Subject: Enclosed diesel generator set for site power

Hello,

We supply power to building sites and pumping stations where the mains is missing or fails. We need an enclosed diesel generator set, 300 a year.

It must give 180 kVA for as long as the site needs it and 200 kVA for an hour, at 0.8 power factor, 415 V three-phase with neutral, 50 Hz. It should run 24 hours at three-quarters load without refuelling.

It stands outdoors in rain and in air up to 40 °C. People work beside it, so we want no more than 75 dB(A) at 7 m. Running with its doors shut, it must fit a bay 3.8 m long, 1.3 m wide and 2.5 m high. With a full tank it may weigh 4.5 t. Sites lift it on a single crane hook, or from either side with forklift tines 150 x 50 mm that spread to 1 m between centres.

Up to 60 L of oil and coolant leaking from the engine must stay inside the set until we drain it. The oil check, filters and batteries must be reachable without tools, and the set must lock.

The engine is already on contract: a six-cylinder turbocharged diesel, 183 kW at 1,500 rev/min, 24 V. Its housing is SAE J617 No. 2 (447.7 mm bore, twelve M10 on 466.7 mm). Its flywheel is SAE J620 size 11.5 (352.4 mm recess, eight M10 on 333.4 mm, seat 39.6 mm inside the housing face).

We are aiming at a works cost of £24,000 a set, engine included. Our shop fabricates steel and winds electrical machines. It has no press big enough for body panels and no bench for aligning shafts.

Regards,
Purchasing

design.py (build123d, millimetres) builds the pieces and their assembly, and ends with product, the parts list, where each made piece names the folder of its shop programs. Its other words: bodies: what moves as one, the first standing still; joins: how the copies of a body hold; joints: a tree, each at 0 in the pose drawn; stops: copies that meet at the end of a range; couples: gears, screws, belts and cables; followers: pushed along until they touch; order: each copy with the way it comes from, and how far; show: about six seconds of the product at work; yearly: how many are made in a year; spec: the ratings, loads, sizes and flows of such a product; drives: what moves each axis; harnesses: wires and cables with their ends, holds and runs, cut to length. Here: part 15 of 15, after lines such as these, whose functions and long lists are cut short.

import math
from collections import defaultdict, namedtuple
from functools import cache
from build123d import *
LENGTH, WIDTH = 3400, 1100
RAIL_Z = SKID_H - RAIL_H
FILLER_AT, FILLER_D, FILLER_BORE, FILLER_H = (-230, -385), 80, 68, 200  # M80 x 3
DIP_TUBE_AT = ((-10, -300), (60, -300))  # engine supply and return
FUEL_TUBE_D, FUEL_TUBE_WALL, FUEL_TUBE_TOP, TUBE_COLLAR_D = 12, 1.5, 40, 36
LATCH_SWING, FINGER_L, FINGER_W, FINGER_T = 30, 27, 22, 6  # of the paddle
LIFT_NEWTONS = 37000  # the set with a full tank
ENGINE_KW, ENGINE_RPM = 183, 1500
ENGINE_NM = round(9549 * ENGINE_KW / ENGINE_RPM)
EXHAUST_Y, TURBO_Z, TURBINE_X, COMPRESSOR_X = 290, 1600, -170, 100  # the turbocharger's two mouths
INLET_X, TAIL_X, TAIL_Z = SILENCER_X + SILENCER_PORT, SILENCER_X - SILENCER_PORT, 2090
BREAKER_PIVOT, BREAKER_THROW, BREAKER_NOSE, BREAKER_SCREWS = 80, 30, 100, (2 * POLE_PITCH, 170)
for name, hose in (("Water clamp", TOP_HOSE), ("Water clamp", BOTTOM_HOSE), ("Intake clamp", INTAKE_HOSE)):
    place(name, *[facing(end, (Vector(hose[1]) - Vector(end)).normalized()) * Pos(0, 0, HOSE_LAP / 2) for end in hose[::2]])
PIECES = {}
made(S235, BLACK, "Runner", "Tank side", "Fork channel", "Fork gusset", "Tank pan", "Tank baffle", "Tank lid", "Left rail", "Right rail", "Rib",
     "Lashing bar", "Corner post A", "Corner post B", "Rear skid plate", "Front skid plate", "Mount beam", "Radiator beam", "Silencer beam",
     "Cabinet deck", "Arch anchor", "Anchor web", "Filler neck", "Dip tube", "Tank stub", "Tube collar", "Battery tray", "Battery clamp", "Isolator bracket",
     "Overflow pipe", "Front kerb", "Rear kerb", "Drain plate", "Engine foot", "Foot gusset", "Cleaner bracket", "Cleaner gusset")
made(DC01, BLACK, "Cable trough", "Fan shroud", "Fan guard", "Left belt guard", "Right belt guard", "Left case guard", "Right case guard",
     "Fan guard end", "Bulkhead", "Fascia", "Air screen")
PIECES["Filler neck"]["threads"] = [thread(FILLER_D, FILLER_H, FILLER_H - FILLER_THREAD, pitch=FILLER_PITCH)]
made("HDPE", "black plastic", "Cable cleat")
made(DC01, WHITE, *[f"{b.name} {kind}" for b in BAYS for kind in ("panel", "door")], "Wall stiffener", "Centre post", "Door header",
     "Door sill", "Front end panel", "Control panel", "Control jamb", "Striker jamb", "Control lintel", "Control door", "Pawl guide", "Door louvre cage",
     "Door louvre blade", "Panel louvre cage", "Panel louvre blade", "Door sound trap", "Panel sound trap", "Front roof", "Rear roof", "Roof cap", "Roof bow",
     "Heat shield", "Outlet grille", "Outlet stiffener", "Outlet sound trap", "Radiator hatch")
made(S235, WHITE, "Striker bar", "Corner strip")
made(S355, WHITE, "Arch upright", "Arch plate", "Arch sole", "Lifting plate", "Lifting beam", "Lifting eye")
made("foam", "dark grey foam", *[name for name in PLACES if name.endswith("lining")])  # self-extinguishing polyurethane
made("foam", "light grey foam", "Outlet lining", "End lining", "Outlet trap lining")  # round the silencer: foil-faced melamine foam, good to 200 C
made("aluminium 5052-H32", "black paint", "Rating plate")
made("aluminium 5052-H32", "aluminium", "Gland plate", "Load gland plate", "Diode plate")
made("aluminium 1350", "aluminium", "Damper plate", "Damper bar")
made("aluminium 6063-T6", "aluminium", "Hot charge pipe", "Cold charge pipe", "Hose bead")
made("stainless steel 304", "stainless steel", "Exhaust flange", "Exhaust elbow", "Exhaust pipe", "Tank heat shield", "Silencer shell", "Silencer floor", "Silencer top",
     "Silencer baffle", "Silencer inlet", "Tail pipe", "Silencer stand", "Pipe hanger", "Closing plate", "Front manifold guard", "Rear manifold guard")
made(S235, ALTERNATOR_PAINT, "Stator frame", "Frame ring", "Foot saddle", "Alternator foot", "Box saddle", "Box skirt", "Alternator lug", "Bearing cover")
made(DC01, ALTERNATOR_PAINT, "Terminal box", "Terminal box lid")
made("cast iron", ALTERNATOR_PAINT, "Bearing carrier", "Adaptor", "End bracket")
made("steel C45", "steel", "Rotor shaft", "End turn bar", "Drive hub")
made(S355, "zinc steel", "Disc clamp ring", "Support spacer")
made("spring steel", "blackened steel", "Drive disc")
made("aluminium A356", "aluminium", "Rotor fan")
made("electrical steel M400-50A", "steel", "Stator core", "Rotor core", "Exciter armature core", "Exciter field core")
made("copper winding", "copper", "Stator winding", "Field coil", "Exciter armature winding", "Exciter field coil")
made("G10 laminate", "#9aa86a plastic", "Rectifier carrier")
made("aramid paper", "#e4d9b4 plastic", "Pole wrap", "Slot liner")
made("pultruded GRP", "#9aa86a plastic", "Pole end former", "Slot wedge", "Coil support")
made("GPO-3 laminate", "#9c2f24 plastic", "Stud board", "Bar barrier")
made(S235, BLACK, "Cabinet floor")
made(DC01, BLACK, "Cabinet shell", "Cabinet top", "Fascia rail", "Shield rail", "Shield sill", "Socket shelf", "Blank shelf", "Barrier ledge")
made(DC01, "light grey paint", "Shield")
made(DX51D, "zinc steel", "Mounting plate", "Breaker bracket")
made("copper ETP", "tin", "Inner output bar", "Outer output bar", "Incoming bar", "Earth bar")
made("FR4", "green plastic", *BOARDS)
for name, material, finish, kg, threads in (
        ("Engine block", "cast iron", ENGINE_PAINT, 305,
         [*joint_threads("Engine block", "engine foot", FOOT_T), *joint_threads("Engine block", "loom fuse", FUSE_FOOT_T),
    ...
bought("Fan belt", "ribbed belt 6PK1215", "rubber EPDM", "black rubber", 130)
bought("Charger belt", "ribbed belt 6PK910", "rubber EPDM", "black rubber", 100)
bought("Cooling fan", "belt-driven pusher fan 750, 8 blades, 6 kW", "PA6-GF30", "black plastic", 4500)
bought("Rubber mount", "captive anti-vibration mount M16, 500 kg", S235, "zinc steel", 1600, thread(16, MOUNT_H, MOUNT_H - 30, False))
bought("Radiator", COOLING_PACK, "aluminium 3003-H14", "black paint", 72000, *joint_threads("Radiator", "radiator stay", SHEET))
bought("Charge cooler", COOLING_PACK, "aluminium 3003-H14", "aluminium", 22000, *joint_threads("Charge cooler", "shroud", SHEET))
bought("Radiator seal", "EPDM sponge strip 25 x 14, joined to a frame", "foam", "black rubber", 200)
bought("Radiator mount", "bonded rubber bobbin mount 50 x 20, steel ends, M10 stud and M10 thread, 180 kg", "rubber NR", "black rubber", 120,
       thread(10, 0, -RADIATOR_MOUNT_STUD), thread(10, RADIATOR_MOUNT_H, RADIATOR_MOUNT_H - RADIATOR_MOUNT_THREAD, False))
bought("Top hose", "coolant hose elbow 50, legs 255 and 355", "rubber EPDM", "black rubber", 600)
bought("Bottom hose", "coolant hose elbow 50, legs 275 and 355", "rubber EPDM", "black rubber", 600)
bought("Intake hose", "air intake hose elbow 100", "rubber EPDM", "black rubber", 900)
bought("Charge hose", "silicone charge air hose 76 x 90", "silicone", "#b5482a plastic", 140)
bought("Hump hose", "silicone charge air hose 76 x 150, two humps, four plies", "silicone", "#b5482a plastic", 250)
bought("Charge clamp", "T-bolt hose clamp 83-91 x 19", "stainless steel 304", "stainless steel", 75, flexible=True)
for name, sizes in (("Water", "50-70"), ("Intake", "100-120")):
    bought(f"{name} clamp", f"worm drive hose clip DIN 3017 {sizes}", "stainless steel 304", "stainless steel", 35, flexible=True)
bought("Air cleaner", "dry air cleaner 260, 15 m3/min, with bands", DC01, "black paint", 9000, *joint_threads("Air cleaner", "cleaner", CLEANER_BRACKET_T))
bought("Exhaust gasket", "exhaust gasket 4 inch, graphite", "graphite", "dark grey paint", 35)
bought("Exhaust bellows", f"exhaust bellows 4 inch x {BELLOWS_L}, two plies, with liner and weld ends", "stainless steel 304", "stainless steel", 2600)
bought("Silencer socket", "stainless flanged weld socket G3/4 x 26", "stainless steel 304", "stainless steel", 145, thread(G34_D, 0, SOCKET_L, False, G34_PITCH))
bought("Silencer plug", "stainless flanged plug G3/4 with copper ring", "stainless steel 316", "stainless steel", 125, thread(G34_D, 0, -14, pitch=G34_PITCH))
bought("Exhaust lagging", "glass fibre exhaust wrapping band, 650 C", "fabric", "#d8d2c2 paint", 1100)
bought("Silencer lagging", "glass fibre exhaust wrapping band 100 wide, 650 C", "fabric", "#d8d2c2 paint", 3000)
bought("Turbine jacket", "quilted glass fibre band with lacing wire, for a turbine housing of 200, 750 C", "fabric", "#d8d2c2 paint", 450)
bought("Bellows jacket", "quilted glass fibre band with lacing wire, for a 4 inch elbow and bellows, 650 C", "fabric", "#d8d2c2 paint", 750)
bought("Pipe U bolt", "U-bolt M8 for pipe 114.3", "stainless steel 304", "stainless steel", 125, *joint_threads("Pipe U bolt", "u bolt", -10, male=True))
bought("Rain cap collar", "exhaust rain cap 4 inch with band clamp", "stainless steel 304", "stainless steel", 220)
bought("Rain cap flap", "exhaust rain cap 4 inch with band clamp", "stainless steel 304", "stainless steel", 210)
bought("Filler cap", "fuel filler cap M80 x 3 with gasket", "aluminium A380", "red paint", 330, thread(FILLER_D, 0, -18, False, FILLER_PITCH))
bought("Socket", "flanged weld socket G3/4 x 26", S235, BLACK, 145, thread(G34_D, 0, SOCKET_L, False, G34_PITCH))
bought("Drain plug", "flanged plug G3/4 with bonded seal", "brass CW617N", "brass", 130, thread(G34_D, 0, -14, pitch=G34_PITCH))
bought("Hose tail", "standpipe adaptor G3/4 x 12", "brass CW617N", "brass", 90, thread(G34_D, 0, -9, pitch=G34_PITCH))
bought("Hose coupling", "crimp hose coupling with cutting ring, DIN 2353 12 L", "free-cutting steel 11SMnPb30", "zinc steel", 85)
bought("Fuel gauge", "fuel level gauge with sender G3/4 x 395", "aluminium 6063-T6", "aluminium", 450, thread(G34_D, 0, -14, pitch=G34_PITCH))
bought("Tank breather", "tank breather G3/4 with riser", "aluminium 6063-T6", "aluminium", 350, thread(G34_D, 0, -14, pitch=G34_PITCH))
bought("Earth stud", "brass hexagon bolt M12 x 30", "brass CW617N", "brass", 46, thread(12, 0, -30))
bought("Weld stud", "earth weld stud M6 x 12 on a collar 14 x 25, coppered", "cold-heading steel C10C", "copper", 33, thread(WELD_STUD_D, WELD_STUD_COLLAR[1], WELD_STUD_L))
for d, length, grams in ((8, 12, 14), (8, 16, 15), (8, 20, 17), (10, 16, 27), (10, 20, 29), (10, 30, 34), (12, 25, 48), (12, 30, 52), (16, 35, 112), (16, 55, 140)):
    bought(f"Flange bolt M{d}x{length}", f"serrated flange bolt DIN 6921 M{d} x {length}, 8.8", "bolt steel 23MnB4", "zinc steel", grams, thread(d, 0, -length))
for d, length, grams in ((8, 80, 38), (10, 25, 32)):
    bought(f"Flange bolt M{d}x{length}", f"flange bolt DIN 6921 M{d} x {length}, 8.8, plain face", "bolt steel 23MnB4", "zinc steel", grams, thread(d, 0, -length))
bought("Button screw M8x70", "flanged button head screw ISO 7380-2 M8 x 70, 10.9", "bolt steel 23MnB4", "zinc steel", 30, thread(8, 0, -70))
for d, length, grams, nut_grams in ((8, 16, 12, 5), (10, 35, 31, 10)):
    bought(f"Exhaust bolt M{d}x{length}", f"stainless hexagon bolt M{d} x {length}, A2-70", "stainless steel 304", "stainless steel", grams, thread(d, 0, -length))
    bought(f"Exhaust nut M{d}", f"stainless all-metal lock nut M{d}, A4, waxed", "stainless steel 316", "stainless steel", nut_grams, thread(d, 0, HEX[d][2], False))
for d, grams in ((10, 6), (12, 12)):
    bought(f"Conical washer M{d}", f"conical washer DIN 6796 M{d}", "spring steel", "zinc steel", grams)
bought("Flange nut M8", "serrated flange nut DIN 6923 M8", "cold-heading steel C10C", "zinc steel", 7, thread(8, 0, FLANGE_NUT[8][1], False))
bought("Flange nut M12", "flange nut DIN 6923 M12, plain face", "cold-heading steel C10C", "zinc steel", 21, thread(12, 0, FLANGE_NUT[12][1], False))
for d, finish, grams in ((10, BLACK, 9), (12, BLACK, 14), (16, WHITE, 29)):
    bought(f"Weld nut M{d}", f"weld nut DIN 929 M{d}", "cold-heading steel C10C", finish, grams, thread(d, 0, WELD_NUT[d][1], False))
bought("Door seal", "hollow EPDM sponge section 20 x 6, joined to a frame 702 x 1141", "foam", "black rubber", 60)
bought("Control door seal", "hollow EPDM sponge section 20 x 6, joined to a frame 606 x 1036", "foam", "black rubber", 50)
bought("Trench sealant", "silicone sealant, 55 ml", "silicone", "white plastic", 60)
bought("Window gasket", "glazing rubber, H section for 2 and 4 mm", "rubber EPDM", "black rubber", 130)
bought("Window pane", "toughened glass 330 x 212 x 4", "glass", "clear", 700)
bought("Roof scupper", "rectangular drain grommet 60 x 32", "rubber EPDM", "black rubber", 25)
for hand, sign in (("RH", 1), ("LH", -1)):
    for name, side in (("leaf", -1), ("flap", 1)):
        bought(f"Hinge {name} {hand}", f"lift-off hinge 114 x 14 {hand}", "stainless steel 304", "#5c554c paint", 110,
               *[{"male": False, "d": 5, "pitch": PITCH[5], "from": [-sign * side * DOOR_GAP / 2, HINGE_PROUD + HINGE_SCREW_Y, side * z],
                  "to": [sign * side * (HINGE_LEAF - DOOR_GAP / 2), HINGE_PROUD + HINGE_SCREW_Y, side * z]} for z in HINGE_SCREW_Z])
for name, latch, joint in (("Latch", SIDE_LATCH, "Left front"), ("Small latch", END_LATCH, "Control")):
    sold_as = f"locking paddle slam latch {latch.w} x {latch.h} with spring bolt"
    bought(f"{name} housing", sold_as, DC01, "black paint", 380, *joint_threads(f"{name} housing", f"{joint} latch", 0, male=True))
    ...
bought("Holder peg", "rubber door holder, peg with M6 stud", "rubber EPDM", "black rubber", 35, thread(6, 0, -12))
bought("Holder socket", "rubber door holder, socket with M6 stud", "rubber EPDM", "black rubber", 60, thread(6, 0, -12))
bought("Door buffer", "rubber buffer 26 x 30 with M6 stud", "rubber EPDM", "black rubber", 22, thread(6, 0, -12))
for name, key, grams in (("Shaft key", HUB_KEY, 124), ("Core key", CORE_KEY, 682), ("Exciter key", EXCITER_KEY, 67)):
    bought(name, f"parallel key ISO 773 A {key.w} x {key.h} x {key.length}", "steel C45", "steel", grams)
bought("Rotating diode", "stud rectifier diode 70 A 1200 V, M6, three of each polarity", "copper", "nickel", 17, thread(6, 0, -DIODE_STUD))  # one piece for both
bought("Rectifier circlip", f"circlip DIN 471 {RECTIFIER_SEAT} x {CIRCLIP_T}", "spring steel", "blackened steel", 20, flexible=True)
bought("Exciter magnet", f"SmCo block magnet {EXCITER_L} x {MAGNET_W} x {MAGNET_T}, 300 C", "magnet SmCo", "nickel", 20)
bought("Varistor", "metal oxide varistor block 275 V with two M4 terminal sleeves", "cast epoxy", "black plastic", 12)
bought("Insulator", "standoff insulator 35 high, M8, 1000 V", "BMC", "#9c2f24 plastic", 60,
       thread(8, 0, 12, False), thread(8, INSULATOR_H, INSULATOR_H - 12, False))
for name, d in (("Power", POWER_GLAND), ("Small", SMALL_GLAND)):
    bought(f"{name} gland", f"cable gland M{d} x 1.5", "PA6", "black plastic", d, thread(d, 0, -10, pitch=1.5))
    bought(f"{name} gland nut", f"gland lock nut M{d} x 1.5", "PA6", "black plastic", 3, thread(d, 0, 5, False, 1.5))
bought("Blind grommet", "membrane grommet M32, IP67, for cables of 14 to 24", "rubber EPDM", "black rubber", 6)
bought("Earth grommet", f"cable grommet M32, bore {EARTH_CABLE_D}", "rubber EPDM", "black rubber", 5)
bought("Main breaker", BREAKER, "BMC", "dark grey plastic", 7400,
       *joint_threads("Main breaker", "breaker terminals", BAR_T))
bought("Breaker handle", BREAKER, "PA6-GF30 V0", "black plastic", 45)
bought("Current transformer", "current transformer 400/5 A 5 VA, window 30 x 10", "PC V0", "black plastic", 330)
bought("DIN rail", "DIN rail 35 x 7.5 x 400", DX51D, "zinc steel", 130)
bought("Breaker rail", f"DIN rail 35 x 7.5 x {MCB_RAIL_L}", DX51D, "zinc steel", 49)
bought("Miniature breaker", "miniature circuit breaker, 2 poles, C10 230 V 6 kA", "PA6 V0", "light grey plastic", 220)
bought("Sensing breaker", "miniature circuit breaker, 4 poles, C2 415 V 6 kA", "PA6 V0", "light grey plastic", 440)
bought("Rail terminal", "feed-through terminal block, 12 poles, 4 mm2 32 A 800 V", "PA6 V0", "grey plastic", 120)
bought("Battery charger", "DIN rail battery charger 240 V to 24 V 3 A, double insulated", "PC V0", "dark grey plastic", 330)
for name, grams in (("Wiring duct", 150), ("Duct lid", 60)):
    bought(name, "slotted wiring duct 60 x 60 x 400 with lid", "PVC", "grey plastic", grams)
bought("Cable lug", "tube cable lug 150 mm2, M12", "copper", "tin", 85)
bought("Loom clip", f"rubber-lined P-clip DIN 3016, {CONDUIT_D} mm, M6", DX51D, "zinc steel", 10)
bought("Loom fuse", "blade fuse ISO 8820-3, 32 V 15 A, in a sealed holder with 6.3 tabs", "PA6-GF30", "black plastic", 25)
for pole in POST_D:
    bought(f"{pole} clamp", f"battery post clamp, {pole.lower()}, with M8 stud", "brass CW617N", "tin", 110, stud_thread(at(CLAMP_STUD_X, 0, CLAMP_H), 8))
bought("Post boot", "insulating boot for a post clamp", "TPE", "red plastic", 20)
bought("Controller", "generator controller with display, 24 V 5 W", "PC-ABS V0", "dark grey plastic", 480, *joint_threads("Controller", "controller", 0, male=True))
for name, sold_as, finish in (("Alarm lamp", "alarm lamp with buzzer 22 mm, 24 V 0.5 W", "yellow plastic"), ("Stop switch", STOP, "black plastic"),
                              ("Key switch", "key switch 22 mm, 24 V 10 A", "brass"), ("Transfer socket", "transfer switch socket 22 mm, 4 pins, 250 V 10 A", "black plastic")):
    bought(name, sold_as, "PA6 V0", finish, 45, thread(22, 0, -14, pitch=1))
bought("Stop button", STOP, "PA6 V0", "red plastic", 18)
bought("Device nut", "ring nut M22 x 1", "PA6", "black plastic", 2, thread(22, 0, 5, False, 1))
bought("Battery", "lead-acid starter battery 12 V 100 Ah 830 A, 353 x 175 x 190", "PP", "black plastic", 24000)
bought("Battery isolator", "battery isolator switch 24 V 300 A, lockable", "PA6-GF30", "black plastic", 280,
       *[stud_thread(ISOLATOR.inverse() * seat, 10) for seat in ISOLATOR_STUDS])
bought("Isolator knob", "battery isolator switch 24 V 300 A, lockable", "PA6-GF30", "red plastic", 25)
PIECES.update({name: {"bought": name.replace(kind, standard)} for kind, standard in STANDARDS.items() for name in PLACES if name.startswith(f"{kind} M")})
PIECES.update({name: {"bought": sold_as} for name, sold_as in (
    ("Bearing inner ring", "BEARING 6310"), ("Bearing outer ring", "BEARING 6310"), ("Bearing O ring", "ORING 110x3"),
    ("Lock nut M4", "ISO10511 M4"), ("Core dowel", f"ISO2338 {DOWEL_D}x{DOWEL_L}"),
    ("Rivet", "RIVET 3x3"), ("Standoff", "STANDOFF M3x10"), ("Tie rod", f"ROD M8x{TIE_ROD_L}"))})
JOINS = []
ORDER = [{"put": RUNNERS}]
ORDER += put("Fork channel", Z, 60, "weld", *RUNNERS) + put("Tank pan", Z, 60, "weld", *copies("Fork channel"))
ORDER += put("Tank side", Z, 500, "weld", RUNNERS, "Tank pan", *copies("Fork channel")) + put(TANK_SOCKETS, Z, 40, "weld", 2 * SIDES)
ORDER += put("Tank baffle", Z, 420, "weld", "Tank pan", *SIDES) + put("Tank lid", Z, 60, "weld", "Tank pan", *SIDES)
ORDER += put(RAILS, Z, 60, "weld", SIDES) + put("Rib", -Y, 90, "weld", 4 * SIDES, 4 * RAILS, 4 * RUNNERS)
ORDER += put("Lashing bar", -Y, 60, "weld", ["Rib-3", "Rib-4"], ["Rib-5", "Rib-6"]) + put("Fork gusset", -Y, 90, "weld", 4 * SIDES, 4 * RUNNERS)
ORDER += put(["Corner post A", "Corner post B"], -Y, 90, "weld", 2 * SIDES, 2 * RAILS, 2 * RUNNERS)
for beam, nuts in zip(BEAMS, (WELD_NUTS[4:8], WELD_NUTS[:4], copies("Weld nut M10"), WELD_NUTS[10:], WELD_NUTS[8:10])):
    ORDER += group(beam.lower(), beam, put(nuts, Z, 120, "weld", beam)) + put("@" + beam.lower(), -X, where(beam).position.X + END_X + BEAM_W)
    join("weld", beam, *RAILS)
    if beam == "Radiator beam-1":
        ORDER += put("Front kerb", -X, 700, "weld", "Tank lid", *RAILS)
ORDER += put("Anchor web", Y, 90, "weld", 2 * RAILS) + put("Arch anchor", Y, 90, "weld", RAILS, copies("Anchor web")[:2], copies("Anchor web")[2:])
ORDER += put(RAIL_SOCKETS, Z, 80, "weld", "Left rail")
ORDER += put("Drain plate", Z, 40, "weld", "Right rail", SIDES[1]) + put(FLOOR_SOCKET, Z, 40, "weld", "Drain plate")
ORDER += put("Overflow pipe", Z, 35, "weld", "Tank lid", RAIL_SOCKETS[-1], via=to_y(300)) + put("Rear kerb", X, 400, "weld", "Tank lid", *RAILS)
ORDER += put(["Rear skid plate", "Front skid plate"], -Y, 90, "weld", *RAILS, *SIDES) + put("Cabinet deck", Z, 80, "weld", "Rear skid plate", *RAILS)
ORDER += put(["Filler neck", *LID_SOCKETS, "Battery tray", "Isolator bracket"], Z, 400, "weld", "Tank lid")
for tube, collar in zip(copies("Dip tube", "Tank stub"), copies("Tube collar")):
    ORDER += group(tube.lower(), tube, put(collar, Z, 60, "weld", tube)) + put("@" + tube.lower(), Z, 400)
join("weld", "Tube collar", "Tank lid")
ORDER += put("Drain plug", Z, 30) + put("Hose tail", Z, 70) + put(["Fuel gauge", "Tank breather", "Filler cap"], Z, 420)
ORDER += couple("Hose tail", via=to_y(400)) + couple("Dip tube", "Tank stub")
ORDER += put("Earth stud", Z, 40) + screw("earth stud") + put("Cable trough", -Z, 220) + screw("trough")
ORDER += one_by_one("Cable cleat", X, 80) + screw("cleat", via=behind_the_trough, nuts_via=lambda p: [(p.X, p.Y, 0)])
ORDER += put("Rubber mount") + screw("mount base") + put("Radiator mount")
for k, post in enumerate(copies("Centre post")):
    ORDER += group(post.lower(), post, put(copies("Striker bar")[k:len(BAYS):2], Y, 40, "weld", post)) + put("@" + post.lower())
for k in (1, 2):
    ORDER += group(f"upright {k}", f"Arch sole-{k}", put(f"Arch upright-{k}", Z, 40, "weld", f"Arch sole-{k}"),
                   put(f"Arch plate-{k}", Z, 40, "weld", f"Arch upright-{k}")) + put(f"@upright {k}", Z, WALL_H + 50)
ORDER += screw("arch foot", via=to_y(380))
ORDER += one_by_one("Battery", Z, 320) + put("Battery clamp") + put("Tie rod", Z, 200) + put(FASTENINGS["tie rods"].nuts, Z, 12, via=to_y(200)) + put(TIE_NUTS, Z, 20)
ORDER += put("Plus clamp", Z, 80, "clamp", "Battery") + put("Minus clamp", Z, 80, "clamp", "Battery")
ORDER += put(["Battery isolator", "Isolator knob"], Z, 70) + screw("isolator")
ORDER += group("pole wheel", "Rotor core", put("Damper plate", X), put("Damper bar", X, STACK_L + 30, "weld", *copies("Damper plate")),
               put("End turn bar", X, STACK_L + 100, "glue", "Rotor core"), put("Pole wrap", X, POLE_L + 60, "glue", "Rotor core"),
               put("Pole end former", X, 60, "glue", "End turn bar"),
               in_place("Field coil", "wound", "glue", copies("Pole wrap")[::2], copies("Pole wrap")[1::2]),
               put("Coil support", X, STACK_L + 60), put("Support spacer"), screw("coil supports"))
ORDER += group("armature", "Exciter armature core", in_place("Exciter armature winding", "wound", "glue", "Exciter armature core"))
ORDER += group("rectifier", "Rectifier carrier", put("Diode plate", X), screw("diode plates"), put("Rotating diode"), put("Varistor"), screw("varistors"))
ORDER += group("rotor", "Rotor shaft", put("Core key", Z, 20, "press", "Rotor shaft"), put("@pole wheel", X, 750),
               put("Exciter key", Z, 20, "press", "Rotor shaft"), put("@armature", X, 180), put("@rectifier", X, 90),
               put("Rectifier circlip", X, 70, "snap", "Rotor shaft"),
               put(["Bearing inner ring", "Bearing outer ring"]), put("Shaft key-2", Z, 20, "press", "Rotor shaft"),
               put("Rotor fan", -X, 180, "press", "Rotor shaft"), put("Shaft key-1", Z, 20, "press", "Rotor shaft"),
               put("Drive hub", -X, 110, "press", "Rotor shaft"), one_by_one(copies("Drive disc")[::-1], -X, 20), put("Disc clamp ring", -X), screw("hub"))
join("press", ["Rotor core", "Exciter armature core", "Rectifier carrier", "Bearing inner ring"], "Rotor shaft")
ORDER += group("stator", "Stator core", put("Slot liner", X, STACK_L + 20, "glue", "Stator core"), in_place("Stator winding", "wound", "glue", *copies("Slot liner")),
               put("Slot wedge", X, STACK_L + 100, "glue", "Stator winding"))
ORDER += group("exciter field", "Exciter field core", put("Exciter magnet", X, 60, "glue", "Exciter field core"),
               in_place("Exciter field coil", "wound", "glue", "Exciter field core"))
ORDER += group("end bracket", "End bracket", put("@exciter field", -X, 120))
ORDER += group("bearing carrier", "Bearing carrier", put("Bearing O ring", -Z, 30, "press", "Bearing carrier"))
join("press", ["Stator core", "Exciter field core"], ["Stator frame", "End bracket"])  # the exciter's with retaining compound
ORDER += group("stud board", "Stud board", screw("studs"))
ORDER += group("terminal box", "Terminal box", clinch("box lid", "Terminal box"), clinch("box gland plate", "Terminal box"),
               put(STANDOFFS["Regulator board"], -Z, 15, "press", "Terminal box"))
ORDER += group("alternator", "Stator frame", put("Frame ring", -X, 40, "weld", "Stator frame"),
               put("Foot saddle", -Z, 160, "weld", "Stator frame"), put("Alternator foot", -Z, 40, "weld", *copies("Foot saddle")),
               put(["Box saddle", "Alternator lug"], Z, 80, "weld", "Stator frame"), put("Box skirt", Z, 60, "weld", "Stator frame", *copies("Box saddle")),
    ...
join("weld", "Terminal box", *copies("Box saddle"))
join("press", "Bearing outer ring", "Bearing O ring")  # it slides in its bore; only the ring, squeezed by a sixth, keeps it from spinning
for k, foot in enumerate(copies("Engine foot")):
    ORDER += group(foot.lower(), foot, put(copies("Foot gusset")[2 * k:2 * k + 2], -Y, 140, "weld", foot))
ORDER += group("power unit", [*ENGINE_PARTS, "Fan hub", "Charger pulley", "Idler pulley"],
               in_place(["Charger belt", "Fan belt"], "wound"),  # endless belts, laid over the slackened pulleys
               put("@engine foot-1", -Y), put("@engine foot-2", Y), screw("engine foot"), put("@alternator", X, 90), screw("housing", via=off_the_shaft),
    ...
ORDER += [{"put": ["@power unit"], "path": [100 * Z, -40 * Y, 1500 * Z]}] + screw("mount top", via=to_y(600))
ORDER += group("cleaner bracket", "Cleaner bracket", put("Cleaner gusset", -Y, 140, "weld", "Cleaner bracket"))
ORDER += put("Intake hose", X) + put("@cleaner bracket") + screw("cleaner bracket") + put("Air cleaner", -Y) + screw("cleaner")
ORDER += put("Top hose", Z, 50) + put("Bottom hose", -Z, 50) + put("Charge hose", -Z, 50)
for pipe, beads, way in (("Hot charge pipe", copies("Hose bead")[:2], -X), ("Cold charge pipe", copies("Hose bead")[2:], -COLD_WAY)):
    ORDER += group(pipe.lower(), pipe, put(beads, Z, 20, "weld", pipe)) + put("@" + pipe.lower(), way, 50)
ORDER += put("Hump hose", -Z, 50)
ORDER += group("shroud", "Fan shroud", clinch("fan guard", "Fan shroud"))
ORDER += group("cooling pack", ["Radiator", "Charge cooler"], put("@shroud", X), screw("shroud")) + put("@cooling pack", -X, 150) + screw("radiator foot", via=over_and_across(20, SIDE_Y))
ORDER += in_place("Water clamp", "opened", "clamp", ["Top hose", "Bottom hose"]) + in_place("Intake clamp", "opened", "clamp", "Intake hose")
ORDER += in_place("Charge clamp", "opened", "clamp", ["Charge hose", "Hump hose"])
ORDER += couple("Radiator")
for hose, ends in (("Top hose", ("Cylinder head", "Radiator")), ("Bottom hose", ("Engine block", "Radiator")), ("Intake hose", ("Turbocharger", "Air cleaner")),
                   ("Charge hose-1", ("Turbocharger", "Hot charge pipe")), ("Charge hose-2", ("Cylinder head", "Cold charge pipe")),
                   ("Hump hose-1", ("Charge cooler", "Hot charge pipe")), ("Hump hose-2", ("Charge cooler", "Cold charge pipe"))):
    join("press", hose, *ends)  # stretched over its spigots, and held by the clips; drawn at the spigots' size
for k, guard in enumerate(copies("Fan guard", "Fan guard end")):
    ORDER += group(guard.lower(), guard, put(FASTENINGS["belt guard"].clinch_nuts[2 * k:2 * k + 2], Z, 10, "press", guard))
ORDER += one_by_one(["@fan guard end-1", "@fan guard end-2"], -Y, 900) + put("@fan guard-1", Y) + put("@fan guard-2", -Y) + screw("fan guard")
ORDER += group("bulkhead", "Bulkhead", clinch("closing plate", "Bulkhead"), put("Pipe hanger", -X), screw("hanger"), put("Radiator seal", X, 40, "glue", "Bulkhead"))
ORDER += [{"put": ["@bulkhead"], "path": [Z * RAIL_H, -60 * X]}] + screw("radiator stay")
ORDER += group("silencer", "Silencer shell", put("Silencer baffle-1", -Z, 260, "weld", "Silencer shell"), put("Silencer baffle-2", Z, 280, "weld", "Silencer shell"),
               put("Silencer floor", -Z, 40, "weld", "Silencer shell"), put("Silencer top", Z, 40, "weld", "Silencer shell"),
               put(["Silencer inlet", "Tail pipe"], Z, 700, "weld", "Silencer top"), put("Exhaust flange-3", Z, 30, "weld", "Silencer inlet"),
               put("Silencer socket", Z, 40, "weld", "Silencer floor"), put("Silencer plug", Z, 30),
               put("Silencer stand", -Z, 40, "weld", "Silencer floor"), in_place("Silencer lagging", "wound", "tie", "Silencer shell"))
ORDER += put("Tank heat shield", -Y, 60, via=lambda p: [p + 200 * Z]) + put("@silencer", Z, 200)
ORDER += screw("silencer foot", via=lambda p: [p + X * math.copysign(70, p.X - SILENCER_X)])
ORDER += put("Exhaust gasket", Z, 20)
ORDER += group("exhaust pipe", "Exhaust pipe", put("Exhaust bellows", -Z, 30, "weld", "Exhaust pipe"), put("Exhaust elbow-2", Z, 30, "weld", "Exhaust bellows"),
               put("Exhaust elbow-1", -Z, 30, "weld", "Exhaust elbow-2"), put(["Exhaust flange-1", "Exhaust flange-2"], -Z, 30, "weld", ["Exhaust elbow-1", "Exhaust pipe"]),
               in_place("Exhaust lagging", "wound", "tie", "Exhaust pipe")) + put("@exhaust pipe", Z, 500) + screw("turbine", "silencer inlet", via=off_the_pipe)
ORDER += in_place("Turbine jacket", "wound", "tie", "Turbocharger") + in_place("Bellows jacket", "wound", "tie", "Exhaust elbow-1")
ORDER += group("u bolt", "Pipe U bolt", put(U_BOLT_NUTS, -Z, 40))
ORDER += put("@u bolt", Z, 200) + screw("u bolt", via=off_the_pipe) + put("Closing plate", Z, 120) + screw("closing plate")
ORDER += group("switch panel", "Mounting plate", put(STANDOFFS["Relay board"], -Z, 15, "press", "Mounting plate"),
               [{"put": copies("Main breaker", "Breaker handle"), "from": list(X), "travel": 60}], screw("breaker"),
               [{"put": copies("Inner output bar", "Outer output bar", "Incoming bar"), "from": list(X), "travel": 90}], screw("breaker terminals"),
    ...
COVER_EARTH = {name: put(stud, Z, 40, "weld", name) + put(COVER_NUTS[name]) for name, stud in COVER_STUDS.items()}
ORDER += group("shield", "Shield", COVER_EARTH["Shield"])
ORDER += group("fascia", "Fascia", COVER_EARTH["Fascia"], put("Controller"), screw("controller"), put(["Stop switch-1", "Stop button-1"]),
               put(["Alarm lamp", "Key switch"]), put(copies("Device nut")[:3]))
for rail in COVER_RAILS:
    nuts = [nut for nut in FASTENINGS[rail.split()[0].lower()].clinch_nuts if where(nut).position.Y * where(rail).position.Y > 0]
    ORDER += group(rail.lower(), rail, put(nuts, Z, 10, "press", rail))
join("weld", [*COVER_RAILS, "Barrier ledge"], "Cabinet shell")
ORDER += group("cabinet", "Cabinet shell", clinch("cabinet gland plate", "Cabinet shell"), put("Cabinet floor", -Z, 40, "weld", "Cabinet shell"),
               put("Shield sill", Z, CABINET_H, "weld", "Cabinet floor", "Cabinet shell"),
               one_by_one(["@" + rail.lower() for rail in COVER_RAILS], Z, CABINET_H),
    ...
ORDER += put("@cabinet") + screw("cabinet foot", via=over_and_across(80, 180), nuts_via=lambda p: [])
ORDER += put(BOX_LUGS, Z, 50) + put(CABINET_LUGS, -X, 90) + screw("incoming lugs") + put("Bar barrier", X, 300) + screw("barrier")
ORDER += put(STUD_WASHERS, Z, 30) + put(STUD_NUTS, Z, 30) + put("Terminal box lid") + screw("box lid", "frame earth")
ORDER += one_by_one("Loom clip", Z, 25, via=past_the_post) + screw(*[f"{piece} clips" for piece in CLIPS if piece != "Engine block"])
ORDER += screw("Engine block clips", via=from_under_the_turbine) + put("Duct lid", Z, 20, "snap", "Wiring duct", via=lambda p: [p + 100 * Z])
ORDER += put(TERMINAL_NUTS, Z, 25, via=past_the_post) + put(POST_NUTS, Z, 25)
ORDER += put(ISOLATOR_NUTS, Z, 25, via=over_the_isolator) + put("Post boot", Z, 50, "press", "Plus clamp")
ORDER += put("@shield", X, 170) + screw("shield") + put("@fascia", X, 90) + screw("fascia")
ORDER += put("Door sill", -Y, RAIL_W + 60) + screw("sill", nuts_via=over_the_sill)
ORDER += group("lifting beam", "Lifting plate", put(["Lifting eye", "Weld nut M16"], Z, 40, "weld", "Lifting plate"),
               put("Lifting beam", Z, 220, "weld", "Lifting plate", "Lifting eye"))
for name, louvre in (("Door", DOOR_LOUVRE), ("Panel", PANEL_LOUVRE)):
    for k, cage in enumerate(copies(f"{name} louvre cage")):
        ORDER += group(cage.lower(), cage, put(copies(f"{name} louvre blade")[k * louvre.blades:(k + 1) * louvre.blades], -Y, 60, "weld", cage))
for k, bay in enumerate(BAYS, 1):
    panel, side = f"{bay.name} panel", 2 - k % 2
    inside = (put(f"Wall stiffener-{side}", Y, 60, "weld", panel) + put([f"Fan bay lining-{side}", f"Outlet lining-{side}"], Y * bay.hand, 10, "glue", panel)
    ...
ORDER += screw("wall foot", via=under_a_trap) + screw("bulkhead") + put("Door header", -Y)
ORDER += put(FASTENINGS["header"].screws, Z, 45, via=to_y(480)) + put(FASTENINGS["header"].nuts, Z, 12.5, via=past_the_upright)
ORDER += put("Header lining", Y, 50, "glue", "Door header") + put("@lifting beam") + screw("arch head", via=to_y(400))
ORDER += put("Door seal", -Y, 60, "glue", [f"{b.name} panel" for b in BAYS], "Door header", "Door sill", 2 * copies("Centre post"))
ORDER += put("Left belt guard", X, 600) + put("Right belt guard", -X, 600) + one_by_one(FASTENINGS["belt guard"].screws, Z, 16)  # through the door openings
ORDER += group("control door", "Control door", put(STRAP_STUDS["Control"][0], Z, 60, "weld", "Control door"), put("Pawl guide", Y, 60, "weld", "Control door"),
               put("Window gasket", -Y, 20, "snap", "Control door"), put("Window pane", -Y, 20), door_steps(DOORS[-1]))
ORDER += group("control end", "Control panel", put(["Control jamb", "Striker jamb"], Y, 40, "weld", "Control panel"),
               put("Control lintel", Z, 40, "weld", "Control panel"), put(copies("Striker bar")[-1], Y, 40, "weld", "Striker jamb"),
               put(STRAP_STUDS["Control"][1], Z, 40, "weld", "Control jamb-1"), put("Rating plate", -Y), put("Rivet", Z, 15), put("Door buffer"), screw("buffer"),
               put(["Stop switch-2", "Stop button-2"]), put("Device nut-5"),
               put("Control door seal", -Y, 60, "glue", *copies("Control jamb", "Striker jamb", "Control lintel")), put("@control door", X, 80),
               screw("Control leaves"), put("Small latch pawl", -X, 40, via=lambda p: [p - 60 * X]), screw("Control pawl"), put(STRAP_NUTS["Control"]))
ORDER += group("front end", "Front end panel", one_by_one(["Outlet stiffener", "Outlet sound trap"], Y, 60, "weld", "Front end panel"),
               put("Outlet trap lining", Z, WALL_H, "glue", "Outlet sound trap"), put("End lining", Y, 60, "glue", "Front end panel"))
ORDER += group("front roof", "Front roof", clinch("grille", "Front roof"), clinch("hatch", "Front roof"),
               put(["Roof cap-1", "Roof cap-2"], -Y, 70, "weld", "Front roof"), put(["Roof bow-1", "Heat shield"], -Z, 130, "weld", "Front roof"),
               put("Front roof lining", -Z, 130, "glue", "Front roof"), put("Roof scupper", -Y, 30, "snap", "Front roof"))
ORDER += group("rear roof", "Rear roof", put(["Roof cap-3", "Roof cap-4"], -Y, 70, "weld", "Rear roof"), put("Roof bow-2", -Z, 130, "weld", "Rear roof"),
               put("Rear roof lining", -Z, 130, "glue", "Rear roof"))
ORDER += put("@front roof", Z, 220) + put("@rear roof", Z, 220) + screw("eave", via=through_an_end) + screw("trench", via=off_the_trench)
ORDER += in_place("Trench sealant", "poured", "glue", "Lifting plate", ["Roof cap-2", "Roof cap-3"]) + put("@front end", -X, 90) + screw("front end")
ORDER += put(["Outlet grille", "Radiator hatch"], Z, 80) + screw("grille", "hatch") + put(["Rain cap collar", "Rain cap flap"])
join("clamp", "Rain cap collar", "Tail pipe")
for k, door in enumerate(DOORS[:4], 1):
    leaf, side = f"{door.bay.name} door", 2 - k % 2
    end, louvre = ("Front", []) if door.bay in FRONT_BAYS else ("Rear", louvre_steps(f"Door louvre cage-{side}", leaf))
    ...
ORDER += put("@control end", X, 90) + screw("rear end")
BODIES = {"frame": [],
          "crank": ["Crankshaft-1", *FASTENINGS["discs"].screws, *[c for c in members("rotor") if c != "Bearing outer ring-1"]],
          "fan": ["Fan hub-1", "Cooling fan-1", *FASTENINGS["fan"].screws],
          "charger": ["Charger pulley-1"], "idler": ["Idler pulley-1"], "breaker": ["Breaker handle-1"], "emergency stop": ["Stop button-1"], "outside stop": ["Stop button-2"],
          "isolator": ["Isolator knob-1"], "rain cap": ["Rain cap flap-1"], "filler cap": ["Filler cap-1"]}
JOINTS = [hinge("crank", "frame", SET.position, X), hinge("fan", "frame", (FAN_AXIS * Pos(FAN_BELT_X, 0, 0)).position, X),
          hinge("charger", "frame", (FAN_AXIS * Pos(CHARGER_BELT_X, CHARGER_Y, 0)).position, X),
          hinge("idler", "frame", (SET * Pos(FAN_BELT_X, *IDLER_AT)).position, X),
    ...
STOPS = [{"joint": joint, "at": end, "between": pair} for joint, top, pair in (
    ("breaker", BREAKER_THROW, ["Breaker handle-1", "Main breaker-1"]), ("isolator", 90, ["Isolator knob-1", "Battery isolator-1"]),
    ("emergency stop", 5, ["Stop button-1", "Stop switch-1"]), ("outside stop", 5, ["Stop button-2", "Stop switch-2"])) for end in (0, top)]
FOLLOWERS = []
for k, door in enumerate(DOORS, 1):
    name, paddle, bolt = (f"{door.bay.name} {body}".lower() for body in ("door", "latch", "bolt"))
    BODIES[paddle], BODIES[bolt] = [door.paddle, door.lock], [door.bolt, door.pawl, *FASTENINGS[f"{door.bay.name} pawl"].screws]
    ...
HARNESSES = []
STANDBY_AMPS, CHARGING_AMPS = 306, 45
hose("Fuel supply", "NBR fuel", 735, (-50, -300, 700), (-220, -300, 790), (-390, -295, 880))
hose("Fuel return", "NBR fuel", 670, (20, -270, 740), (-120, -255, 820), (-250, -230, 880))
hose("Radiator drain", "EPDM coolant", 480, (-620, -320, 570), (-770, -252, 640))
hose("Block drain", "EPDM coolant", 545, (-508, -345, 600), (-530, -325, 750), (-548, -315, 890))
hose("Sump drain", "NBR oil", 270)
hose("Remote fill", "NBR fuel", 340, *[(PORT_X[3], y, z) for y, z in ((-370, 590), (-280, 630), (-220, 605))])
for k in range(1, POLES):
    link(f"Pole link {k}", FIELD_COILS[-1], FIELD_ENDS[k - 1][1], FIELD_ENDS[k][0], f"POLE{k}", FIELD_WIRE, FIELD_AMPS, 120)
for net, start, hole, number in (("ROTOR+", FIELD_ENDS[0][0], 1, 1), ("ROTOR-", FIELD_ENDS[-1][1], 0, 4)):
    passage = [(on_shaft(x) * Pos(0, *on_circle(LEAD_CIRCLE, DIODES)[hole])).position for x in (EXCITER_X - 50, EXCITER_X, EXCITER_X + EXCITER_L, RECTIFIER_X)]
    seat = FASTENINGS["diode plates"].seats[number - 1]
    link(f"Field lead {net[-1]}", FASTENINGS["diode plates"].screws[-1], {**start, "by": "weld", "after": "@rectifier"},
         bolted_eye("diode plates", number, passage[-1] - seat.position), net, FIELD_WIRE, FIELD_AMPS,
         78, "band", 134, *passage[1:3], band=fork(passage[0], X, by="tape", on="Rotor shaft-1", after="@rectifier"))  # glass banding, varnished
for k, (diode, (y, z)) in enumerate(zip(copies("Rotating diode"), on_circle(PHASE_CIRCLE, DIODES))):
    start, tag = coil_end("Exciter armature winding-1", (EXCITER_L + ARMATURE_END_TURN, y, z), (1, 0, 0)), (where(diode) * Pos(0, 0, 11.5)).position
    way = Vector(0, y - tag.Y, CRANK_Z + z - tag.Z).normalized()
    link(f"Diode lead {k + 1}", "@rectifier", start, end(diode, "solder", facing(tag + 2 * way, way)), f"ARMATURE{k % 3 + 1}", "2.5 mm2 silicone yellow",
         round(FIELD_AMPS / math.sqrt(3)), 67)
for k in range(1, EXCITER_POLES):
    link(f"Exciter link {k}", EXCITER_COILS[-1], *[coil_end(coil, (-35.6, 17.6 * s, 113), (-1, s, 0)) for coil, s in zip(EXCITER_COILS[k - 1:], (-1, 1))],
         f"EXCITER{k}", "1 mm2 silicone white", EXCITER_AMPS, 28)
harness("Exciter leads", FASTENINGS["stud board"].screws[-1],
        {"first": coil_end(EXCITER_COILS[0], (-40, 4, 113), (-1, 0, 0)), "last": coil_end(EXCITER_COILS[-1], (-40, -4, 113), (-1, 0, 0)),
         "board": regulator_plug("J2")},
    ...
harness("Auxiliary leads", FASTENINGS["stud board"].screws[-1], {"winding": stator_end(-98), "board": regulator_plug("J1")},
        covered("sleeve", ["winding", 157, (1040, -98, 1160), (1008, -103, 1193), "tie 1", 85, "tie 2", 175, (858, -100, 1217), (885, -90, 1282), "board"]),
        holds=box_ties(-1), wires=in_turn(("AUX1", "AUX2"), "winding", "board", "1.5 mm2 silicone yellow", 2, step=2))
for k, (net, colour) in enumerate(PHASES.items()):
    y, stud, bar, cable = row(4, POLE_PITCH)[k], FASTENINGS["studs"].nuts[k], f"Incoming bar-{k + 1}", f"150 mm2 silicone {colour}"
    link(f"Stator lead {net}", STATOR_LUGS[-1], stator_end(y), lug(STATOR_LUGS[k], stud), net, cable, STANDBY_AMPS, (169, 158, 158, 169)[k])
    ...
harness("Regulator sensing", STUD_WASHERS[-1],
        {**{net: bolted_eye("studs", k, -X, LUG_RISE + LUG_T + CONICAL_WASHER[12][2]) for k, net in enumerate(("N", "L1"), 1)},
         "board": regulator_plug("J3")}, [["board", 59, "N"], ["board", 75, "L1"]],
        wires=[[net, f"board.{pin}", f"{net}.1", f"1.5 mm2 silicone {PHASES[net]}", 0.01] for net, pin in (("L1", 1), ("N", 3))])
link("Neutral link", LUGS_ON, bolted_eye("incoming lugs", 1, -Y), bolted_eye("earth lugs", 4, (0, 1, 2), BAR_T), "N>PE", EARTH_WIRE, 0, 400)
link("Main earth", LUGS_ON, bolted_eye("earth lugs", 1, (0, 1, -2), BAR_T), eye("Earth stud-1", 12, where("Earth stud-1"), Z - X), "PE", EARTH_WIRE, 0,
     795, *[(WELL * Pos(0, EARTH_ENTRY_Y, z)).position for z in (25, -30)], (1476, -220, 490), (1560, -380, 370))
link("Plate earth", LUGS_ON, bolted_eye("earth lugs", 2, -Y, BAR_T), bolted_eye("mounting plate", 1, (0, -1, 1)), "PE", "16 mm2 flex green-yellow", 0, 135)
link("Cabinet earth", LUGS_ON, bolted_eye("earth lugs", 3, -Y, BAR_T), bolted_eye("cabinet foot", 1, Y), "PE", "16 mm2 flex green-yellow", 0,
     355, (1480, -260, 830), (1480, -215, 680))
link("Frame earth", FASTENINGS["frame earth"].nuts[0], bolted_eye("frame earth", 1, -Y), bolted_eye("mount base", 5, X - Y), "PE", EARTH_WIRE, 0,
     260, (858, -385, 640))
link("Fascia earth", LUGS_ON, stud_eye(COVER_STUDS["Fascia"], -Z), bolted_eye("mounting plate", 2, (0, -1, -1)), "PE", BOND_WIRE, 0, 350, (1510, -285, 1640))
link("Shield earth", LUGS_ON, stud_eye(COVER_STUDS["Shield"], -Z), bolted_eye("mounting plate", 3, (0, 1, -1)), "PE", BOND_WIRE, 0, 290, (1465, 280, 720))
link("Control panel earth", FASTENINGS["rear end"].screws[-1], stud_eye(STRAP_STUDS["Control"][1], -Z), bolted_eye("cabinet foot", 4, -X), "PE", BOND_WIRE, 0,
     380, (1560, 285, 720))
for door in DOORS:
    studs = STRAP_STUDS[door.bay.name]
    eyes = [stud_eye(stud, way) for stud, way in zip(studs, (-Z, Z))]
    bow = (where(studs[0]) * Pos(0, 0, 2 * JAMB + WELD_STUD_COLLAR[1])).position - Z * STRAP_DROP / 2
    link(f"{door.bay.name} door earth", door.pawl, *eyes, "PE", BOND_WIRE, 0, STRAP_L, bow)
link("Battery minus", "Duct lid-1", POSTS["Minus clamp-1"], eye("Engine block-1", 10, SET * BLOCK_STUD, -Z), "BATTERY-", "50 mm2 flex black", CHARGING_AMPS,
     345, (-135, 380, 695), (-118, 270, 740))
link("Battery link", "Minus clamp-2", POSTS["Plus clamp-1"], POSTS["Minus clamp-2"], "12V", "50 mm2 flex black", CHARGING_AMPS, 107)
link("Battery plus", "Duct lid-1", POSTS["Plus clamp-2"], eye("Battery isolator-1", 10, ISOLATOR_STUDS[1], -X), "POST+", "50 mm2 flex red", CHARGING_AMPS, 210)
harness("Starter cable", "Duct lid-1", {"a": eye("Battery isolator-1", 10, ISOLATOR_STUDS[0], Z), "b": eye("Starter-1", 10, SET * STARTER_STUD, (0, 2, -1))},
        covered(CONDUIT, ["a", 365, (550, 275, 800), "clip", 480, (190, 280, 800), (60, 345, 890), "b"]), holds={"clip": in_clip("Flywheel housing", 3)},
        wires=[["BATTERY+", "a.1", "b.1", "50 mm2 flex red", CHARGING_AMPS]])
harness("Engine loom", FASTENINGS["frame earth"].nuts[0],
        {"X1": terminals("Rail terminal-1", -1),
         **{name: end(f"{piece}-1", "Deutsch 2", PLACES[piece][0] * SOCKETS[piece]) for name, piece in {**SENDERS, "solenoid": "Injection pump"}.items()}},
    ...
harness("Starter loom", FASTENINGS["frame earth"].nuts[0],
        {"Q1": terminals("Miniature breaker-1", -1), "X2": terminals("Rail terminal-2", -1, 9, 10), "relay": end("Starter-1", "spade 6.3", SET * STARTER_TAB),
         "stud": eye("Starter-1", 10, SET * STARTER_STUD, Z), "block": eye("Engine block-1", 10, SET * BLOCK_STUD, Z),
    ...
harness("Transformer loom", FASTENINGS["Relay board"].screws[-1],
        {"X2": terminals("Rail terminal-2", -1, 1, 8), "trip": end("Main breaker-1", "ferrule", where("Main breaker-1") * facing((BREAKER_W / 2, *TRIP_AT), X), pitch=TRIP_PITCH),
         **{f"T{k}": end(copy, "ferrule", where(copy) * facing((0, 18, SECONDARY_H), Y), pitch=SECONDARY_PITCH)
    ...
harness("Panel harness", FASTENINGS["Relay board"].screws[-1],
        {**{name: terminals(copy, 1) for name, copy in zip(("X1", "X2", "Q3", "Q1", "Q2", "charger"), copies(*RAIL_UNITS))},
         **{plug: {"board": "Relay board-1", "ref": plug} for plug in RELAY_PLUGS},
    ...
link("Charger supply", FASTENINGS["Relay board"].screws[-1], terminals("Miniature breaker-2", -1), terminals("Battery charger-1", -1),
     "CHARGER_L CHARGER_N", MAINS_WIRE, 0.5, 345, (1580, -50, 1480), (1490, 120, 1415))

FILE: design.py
product = {
    "name": "Enclosed diesel generator set, 220 kVA",
    "yearly": 300,
    "pieces": PIECES,
    "bodies": BODIES,
    "joins": JOINS,
    "joints": JOINTS,
    "stops": STOPS,
    "followers": FOLLOWERS,
    "couples": [{"follows": "fan", "drive": "crank", "between": ["Fan hub-1", "Crankshaft-1"], "belt": "Fan belt-1"},
                {"follows": "idler", "drive": "crank", "between": ["Idler pulley-1", "Crankshaft-1"], "belt": "Fan belt-1"},
                {"follows": "charger", "drive": "fan", "between": ["Charger pulley-1", "Fan hub-1"], "belt": "Charger belt-1"}],
    # the engine is one bought unit: its pistons and rods are not drawn
    "drives": [{"joint": "crank", "by": ["Engine block-1", "Crankshaft-1"], "rated": ENGINE_NM, "peak": round(1.1 * ENGINE_NM),
                "speed": 6 * ENGINE_RPM, "brake": False}],
    "order": ORDER,
    "harnesses": HARNESSES,
    "show": [{"move": {"left front latch": LATCH_SWING, "left rear latch": LATCH_SWING, "control latch": LATCH_SWING}, "seconds": 0.5},
             {"move": {"left front door": 165, "left rear door": 165, "control door": 120}, "seconds": 1.5},
             {"move": {"isolator": 90, "left front latch": 0, "left rear latch": 0, "control latch": 0}, "seconds": 0.4},
             {"move": {"crank": 360, "rain cap": 70}, "seconds": 1},
             {"move": {"crank": 1800, "breaker": BREAKER_THROW}, "seconds": 2.6, "steady": True}],
    "spec": {"size": [LENGTH, None, None],
             "grams": 2796000,  # dry: no fuel, oil or coolant
             "volts": 415, "amps": STANDBY_AMPS, "hz": 50, "ka": 36, "watts": 176000, "watts_lost": 12000, "cooling": "forced air", "ip": "IP23",
             "loads": [{"on": "Lifting eye-1", "newtons": LIFT_NEWTONS, "way": [0, 0, 1]}, {"joint": "crank", "newton_metres": ENGINE_NM}],
             "flows": [{"of": "diesel fuel", "bar": 0, "in": [*FILLER_AT, RAIL_Z + FILLER_H - 30], "out": [*DIP_TUBE_AT[0], RAIL_Z + FUEL_TUBE_TOP - 5], "bore": 8},
                       {"of": "exhaust", "bar": 0.065, "in": [TURBINE_X - 20, EXHAUST_Y, TURBO_Z], "out": [TAIL_X, EXHAUST_Y, TAIL_Z - 30],
                        "bore": 30}],  # at the baffle the gas divides among 16 holes of 36; elsewhere the bore is 94
             "mates": [["Flywheel housing-1", "SAE housing 2"], ["Adaptor-1", "SAE adaptor 2"], ["Crankshaft-1", "SAE flywheel 11.5"],
                       ["Drive disc-1", "SAE disc 11.5"], ["DIN rail-1", "DIN rail"], ["Miniature breaker-1", "DIN foot"],
                       ["Outer output bar-1", "bar end 30"], ["Gland plate-1", "gland hole M32"], ["Fascia-1", "22 mm hole"],
                       ["Battery-1", "battery post +"], ["Battery-1", "battery post -"]]},
}
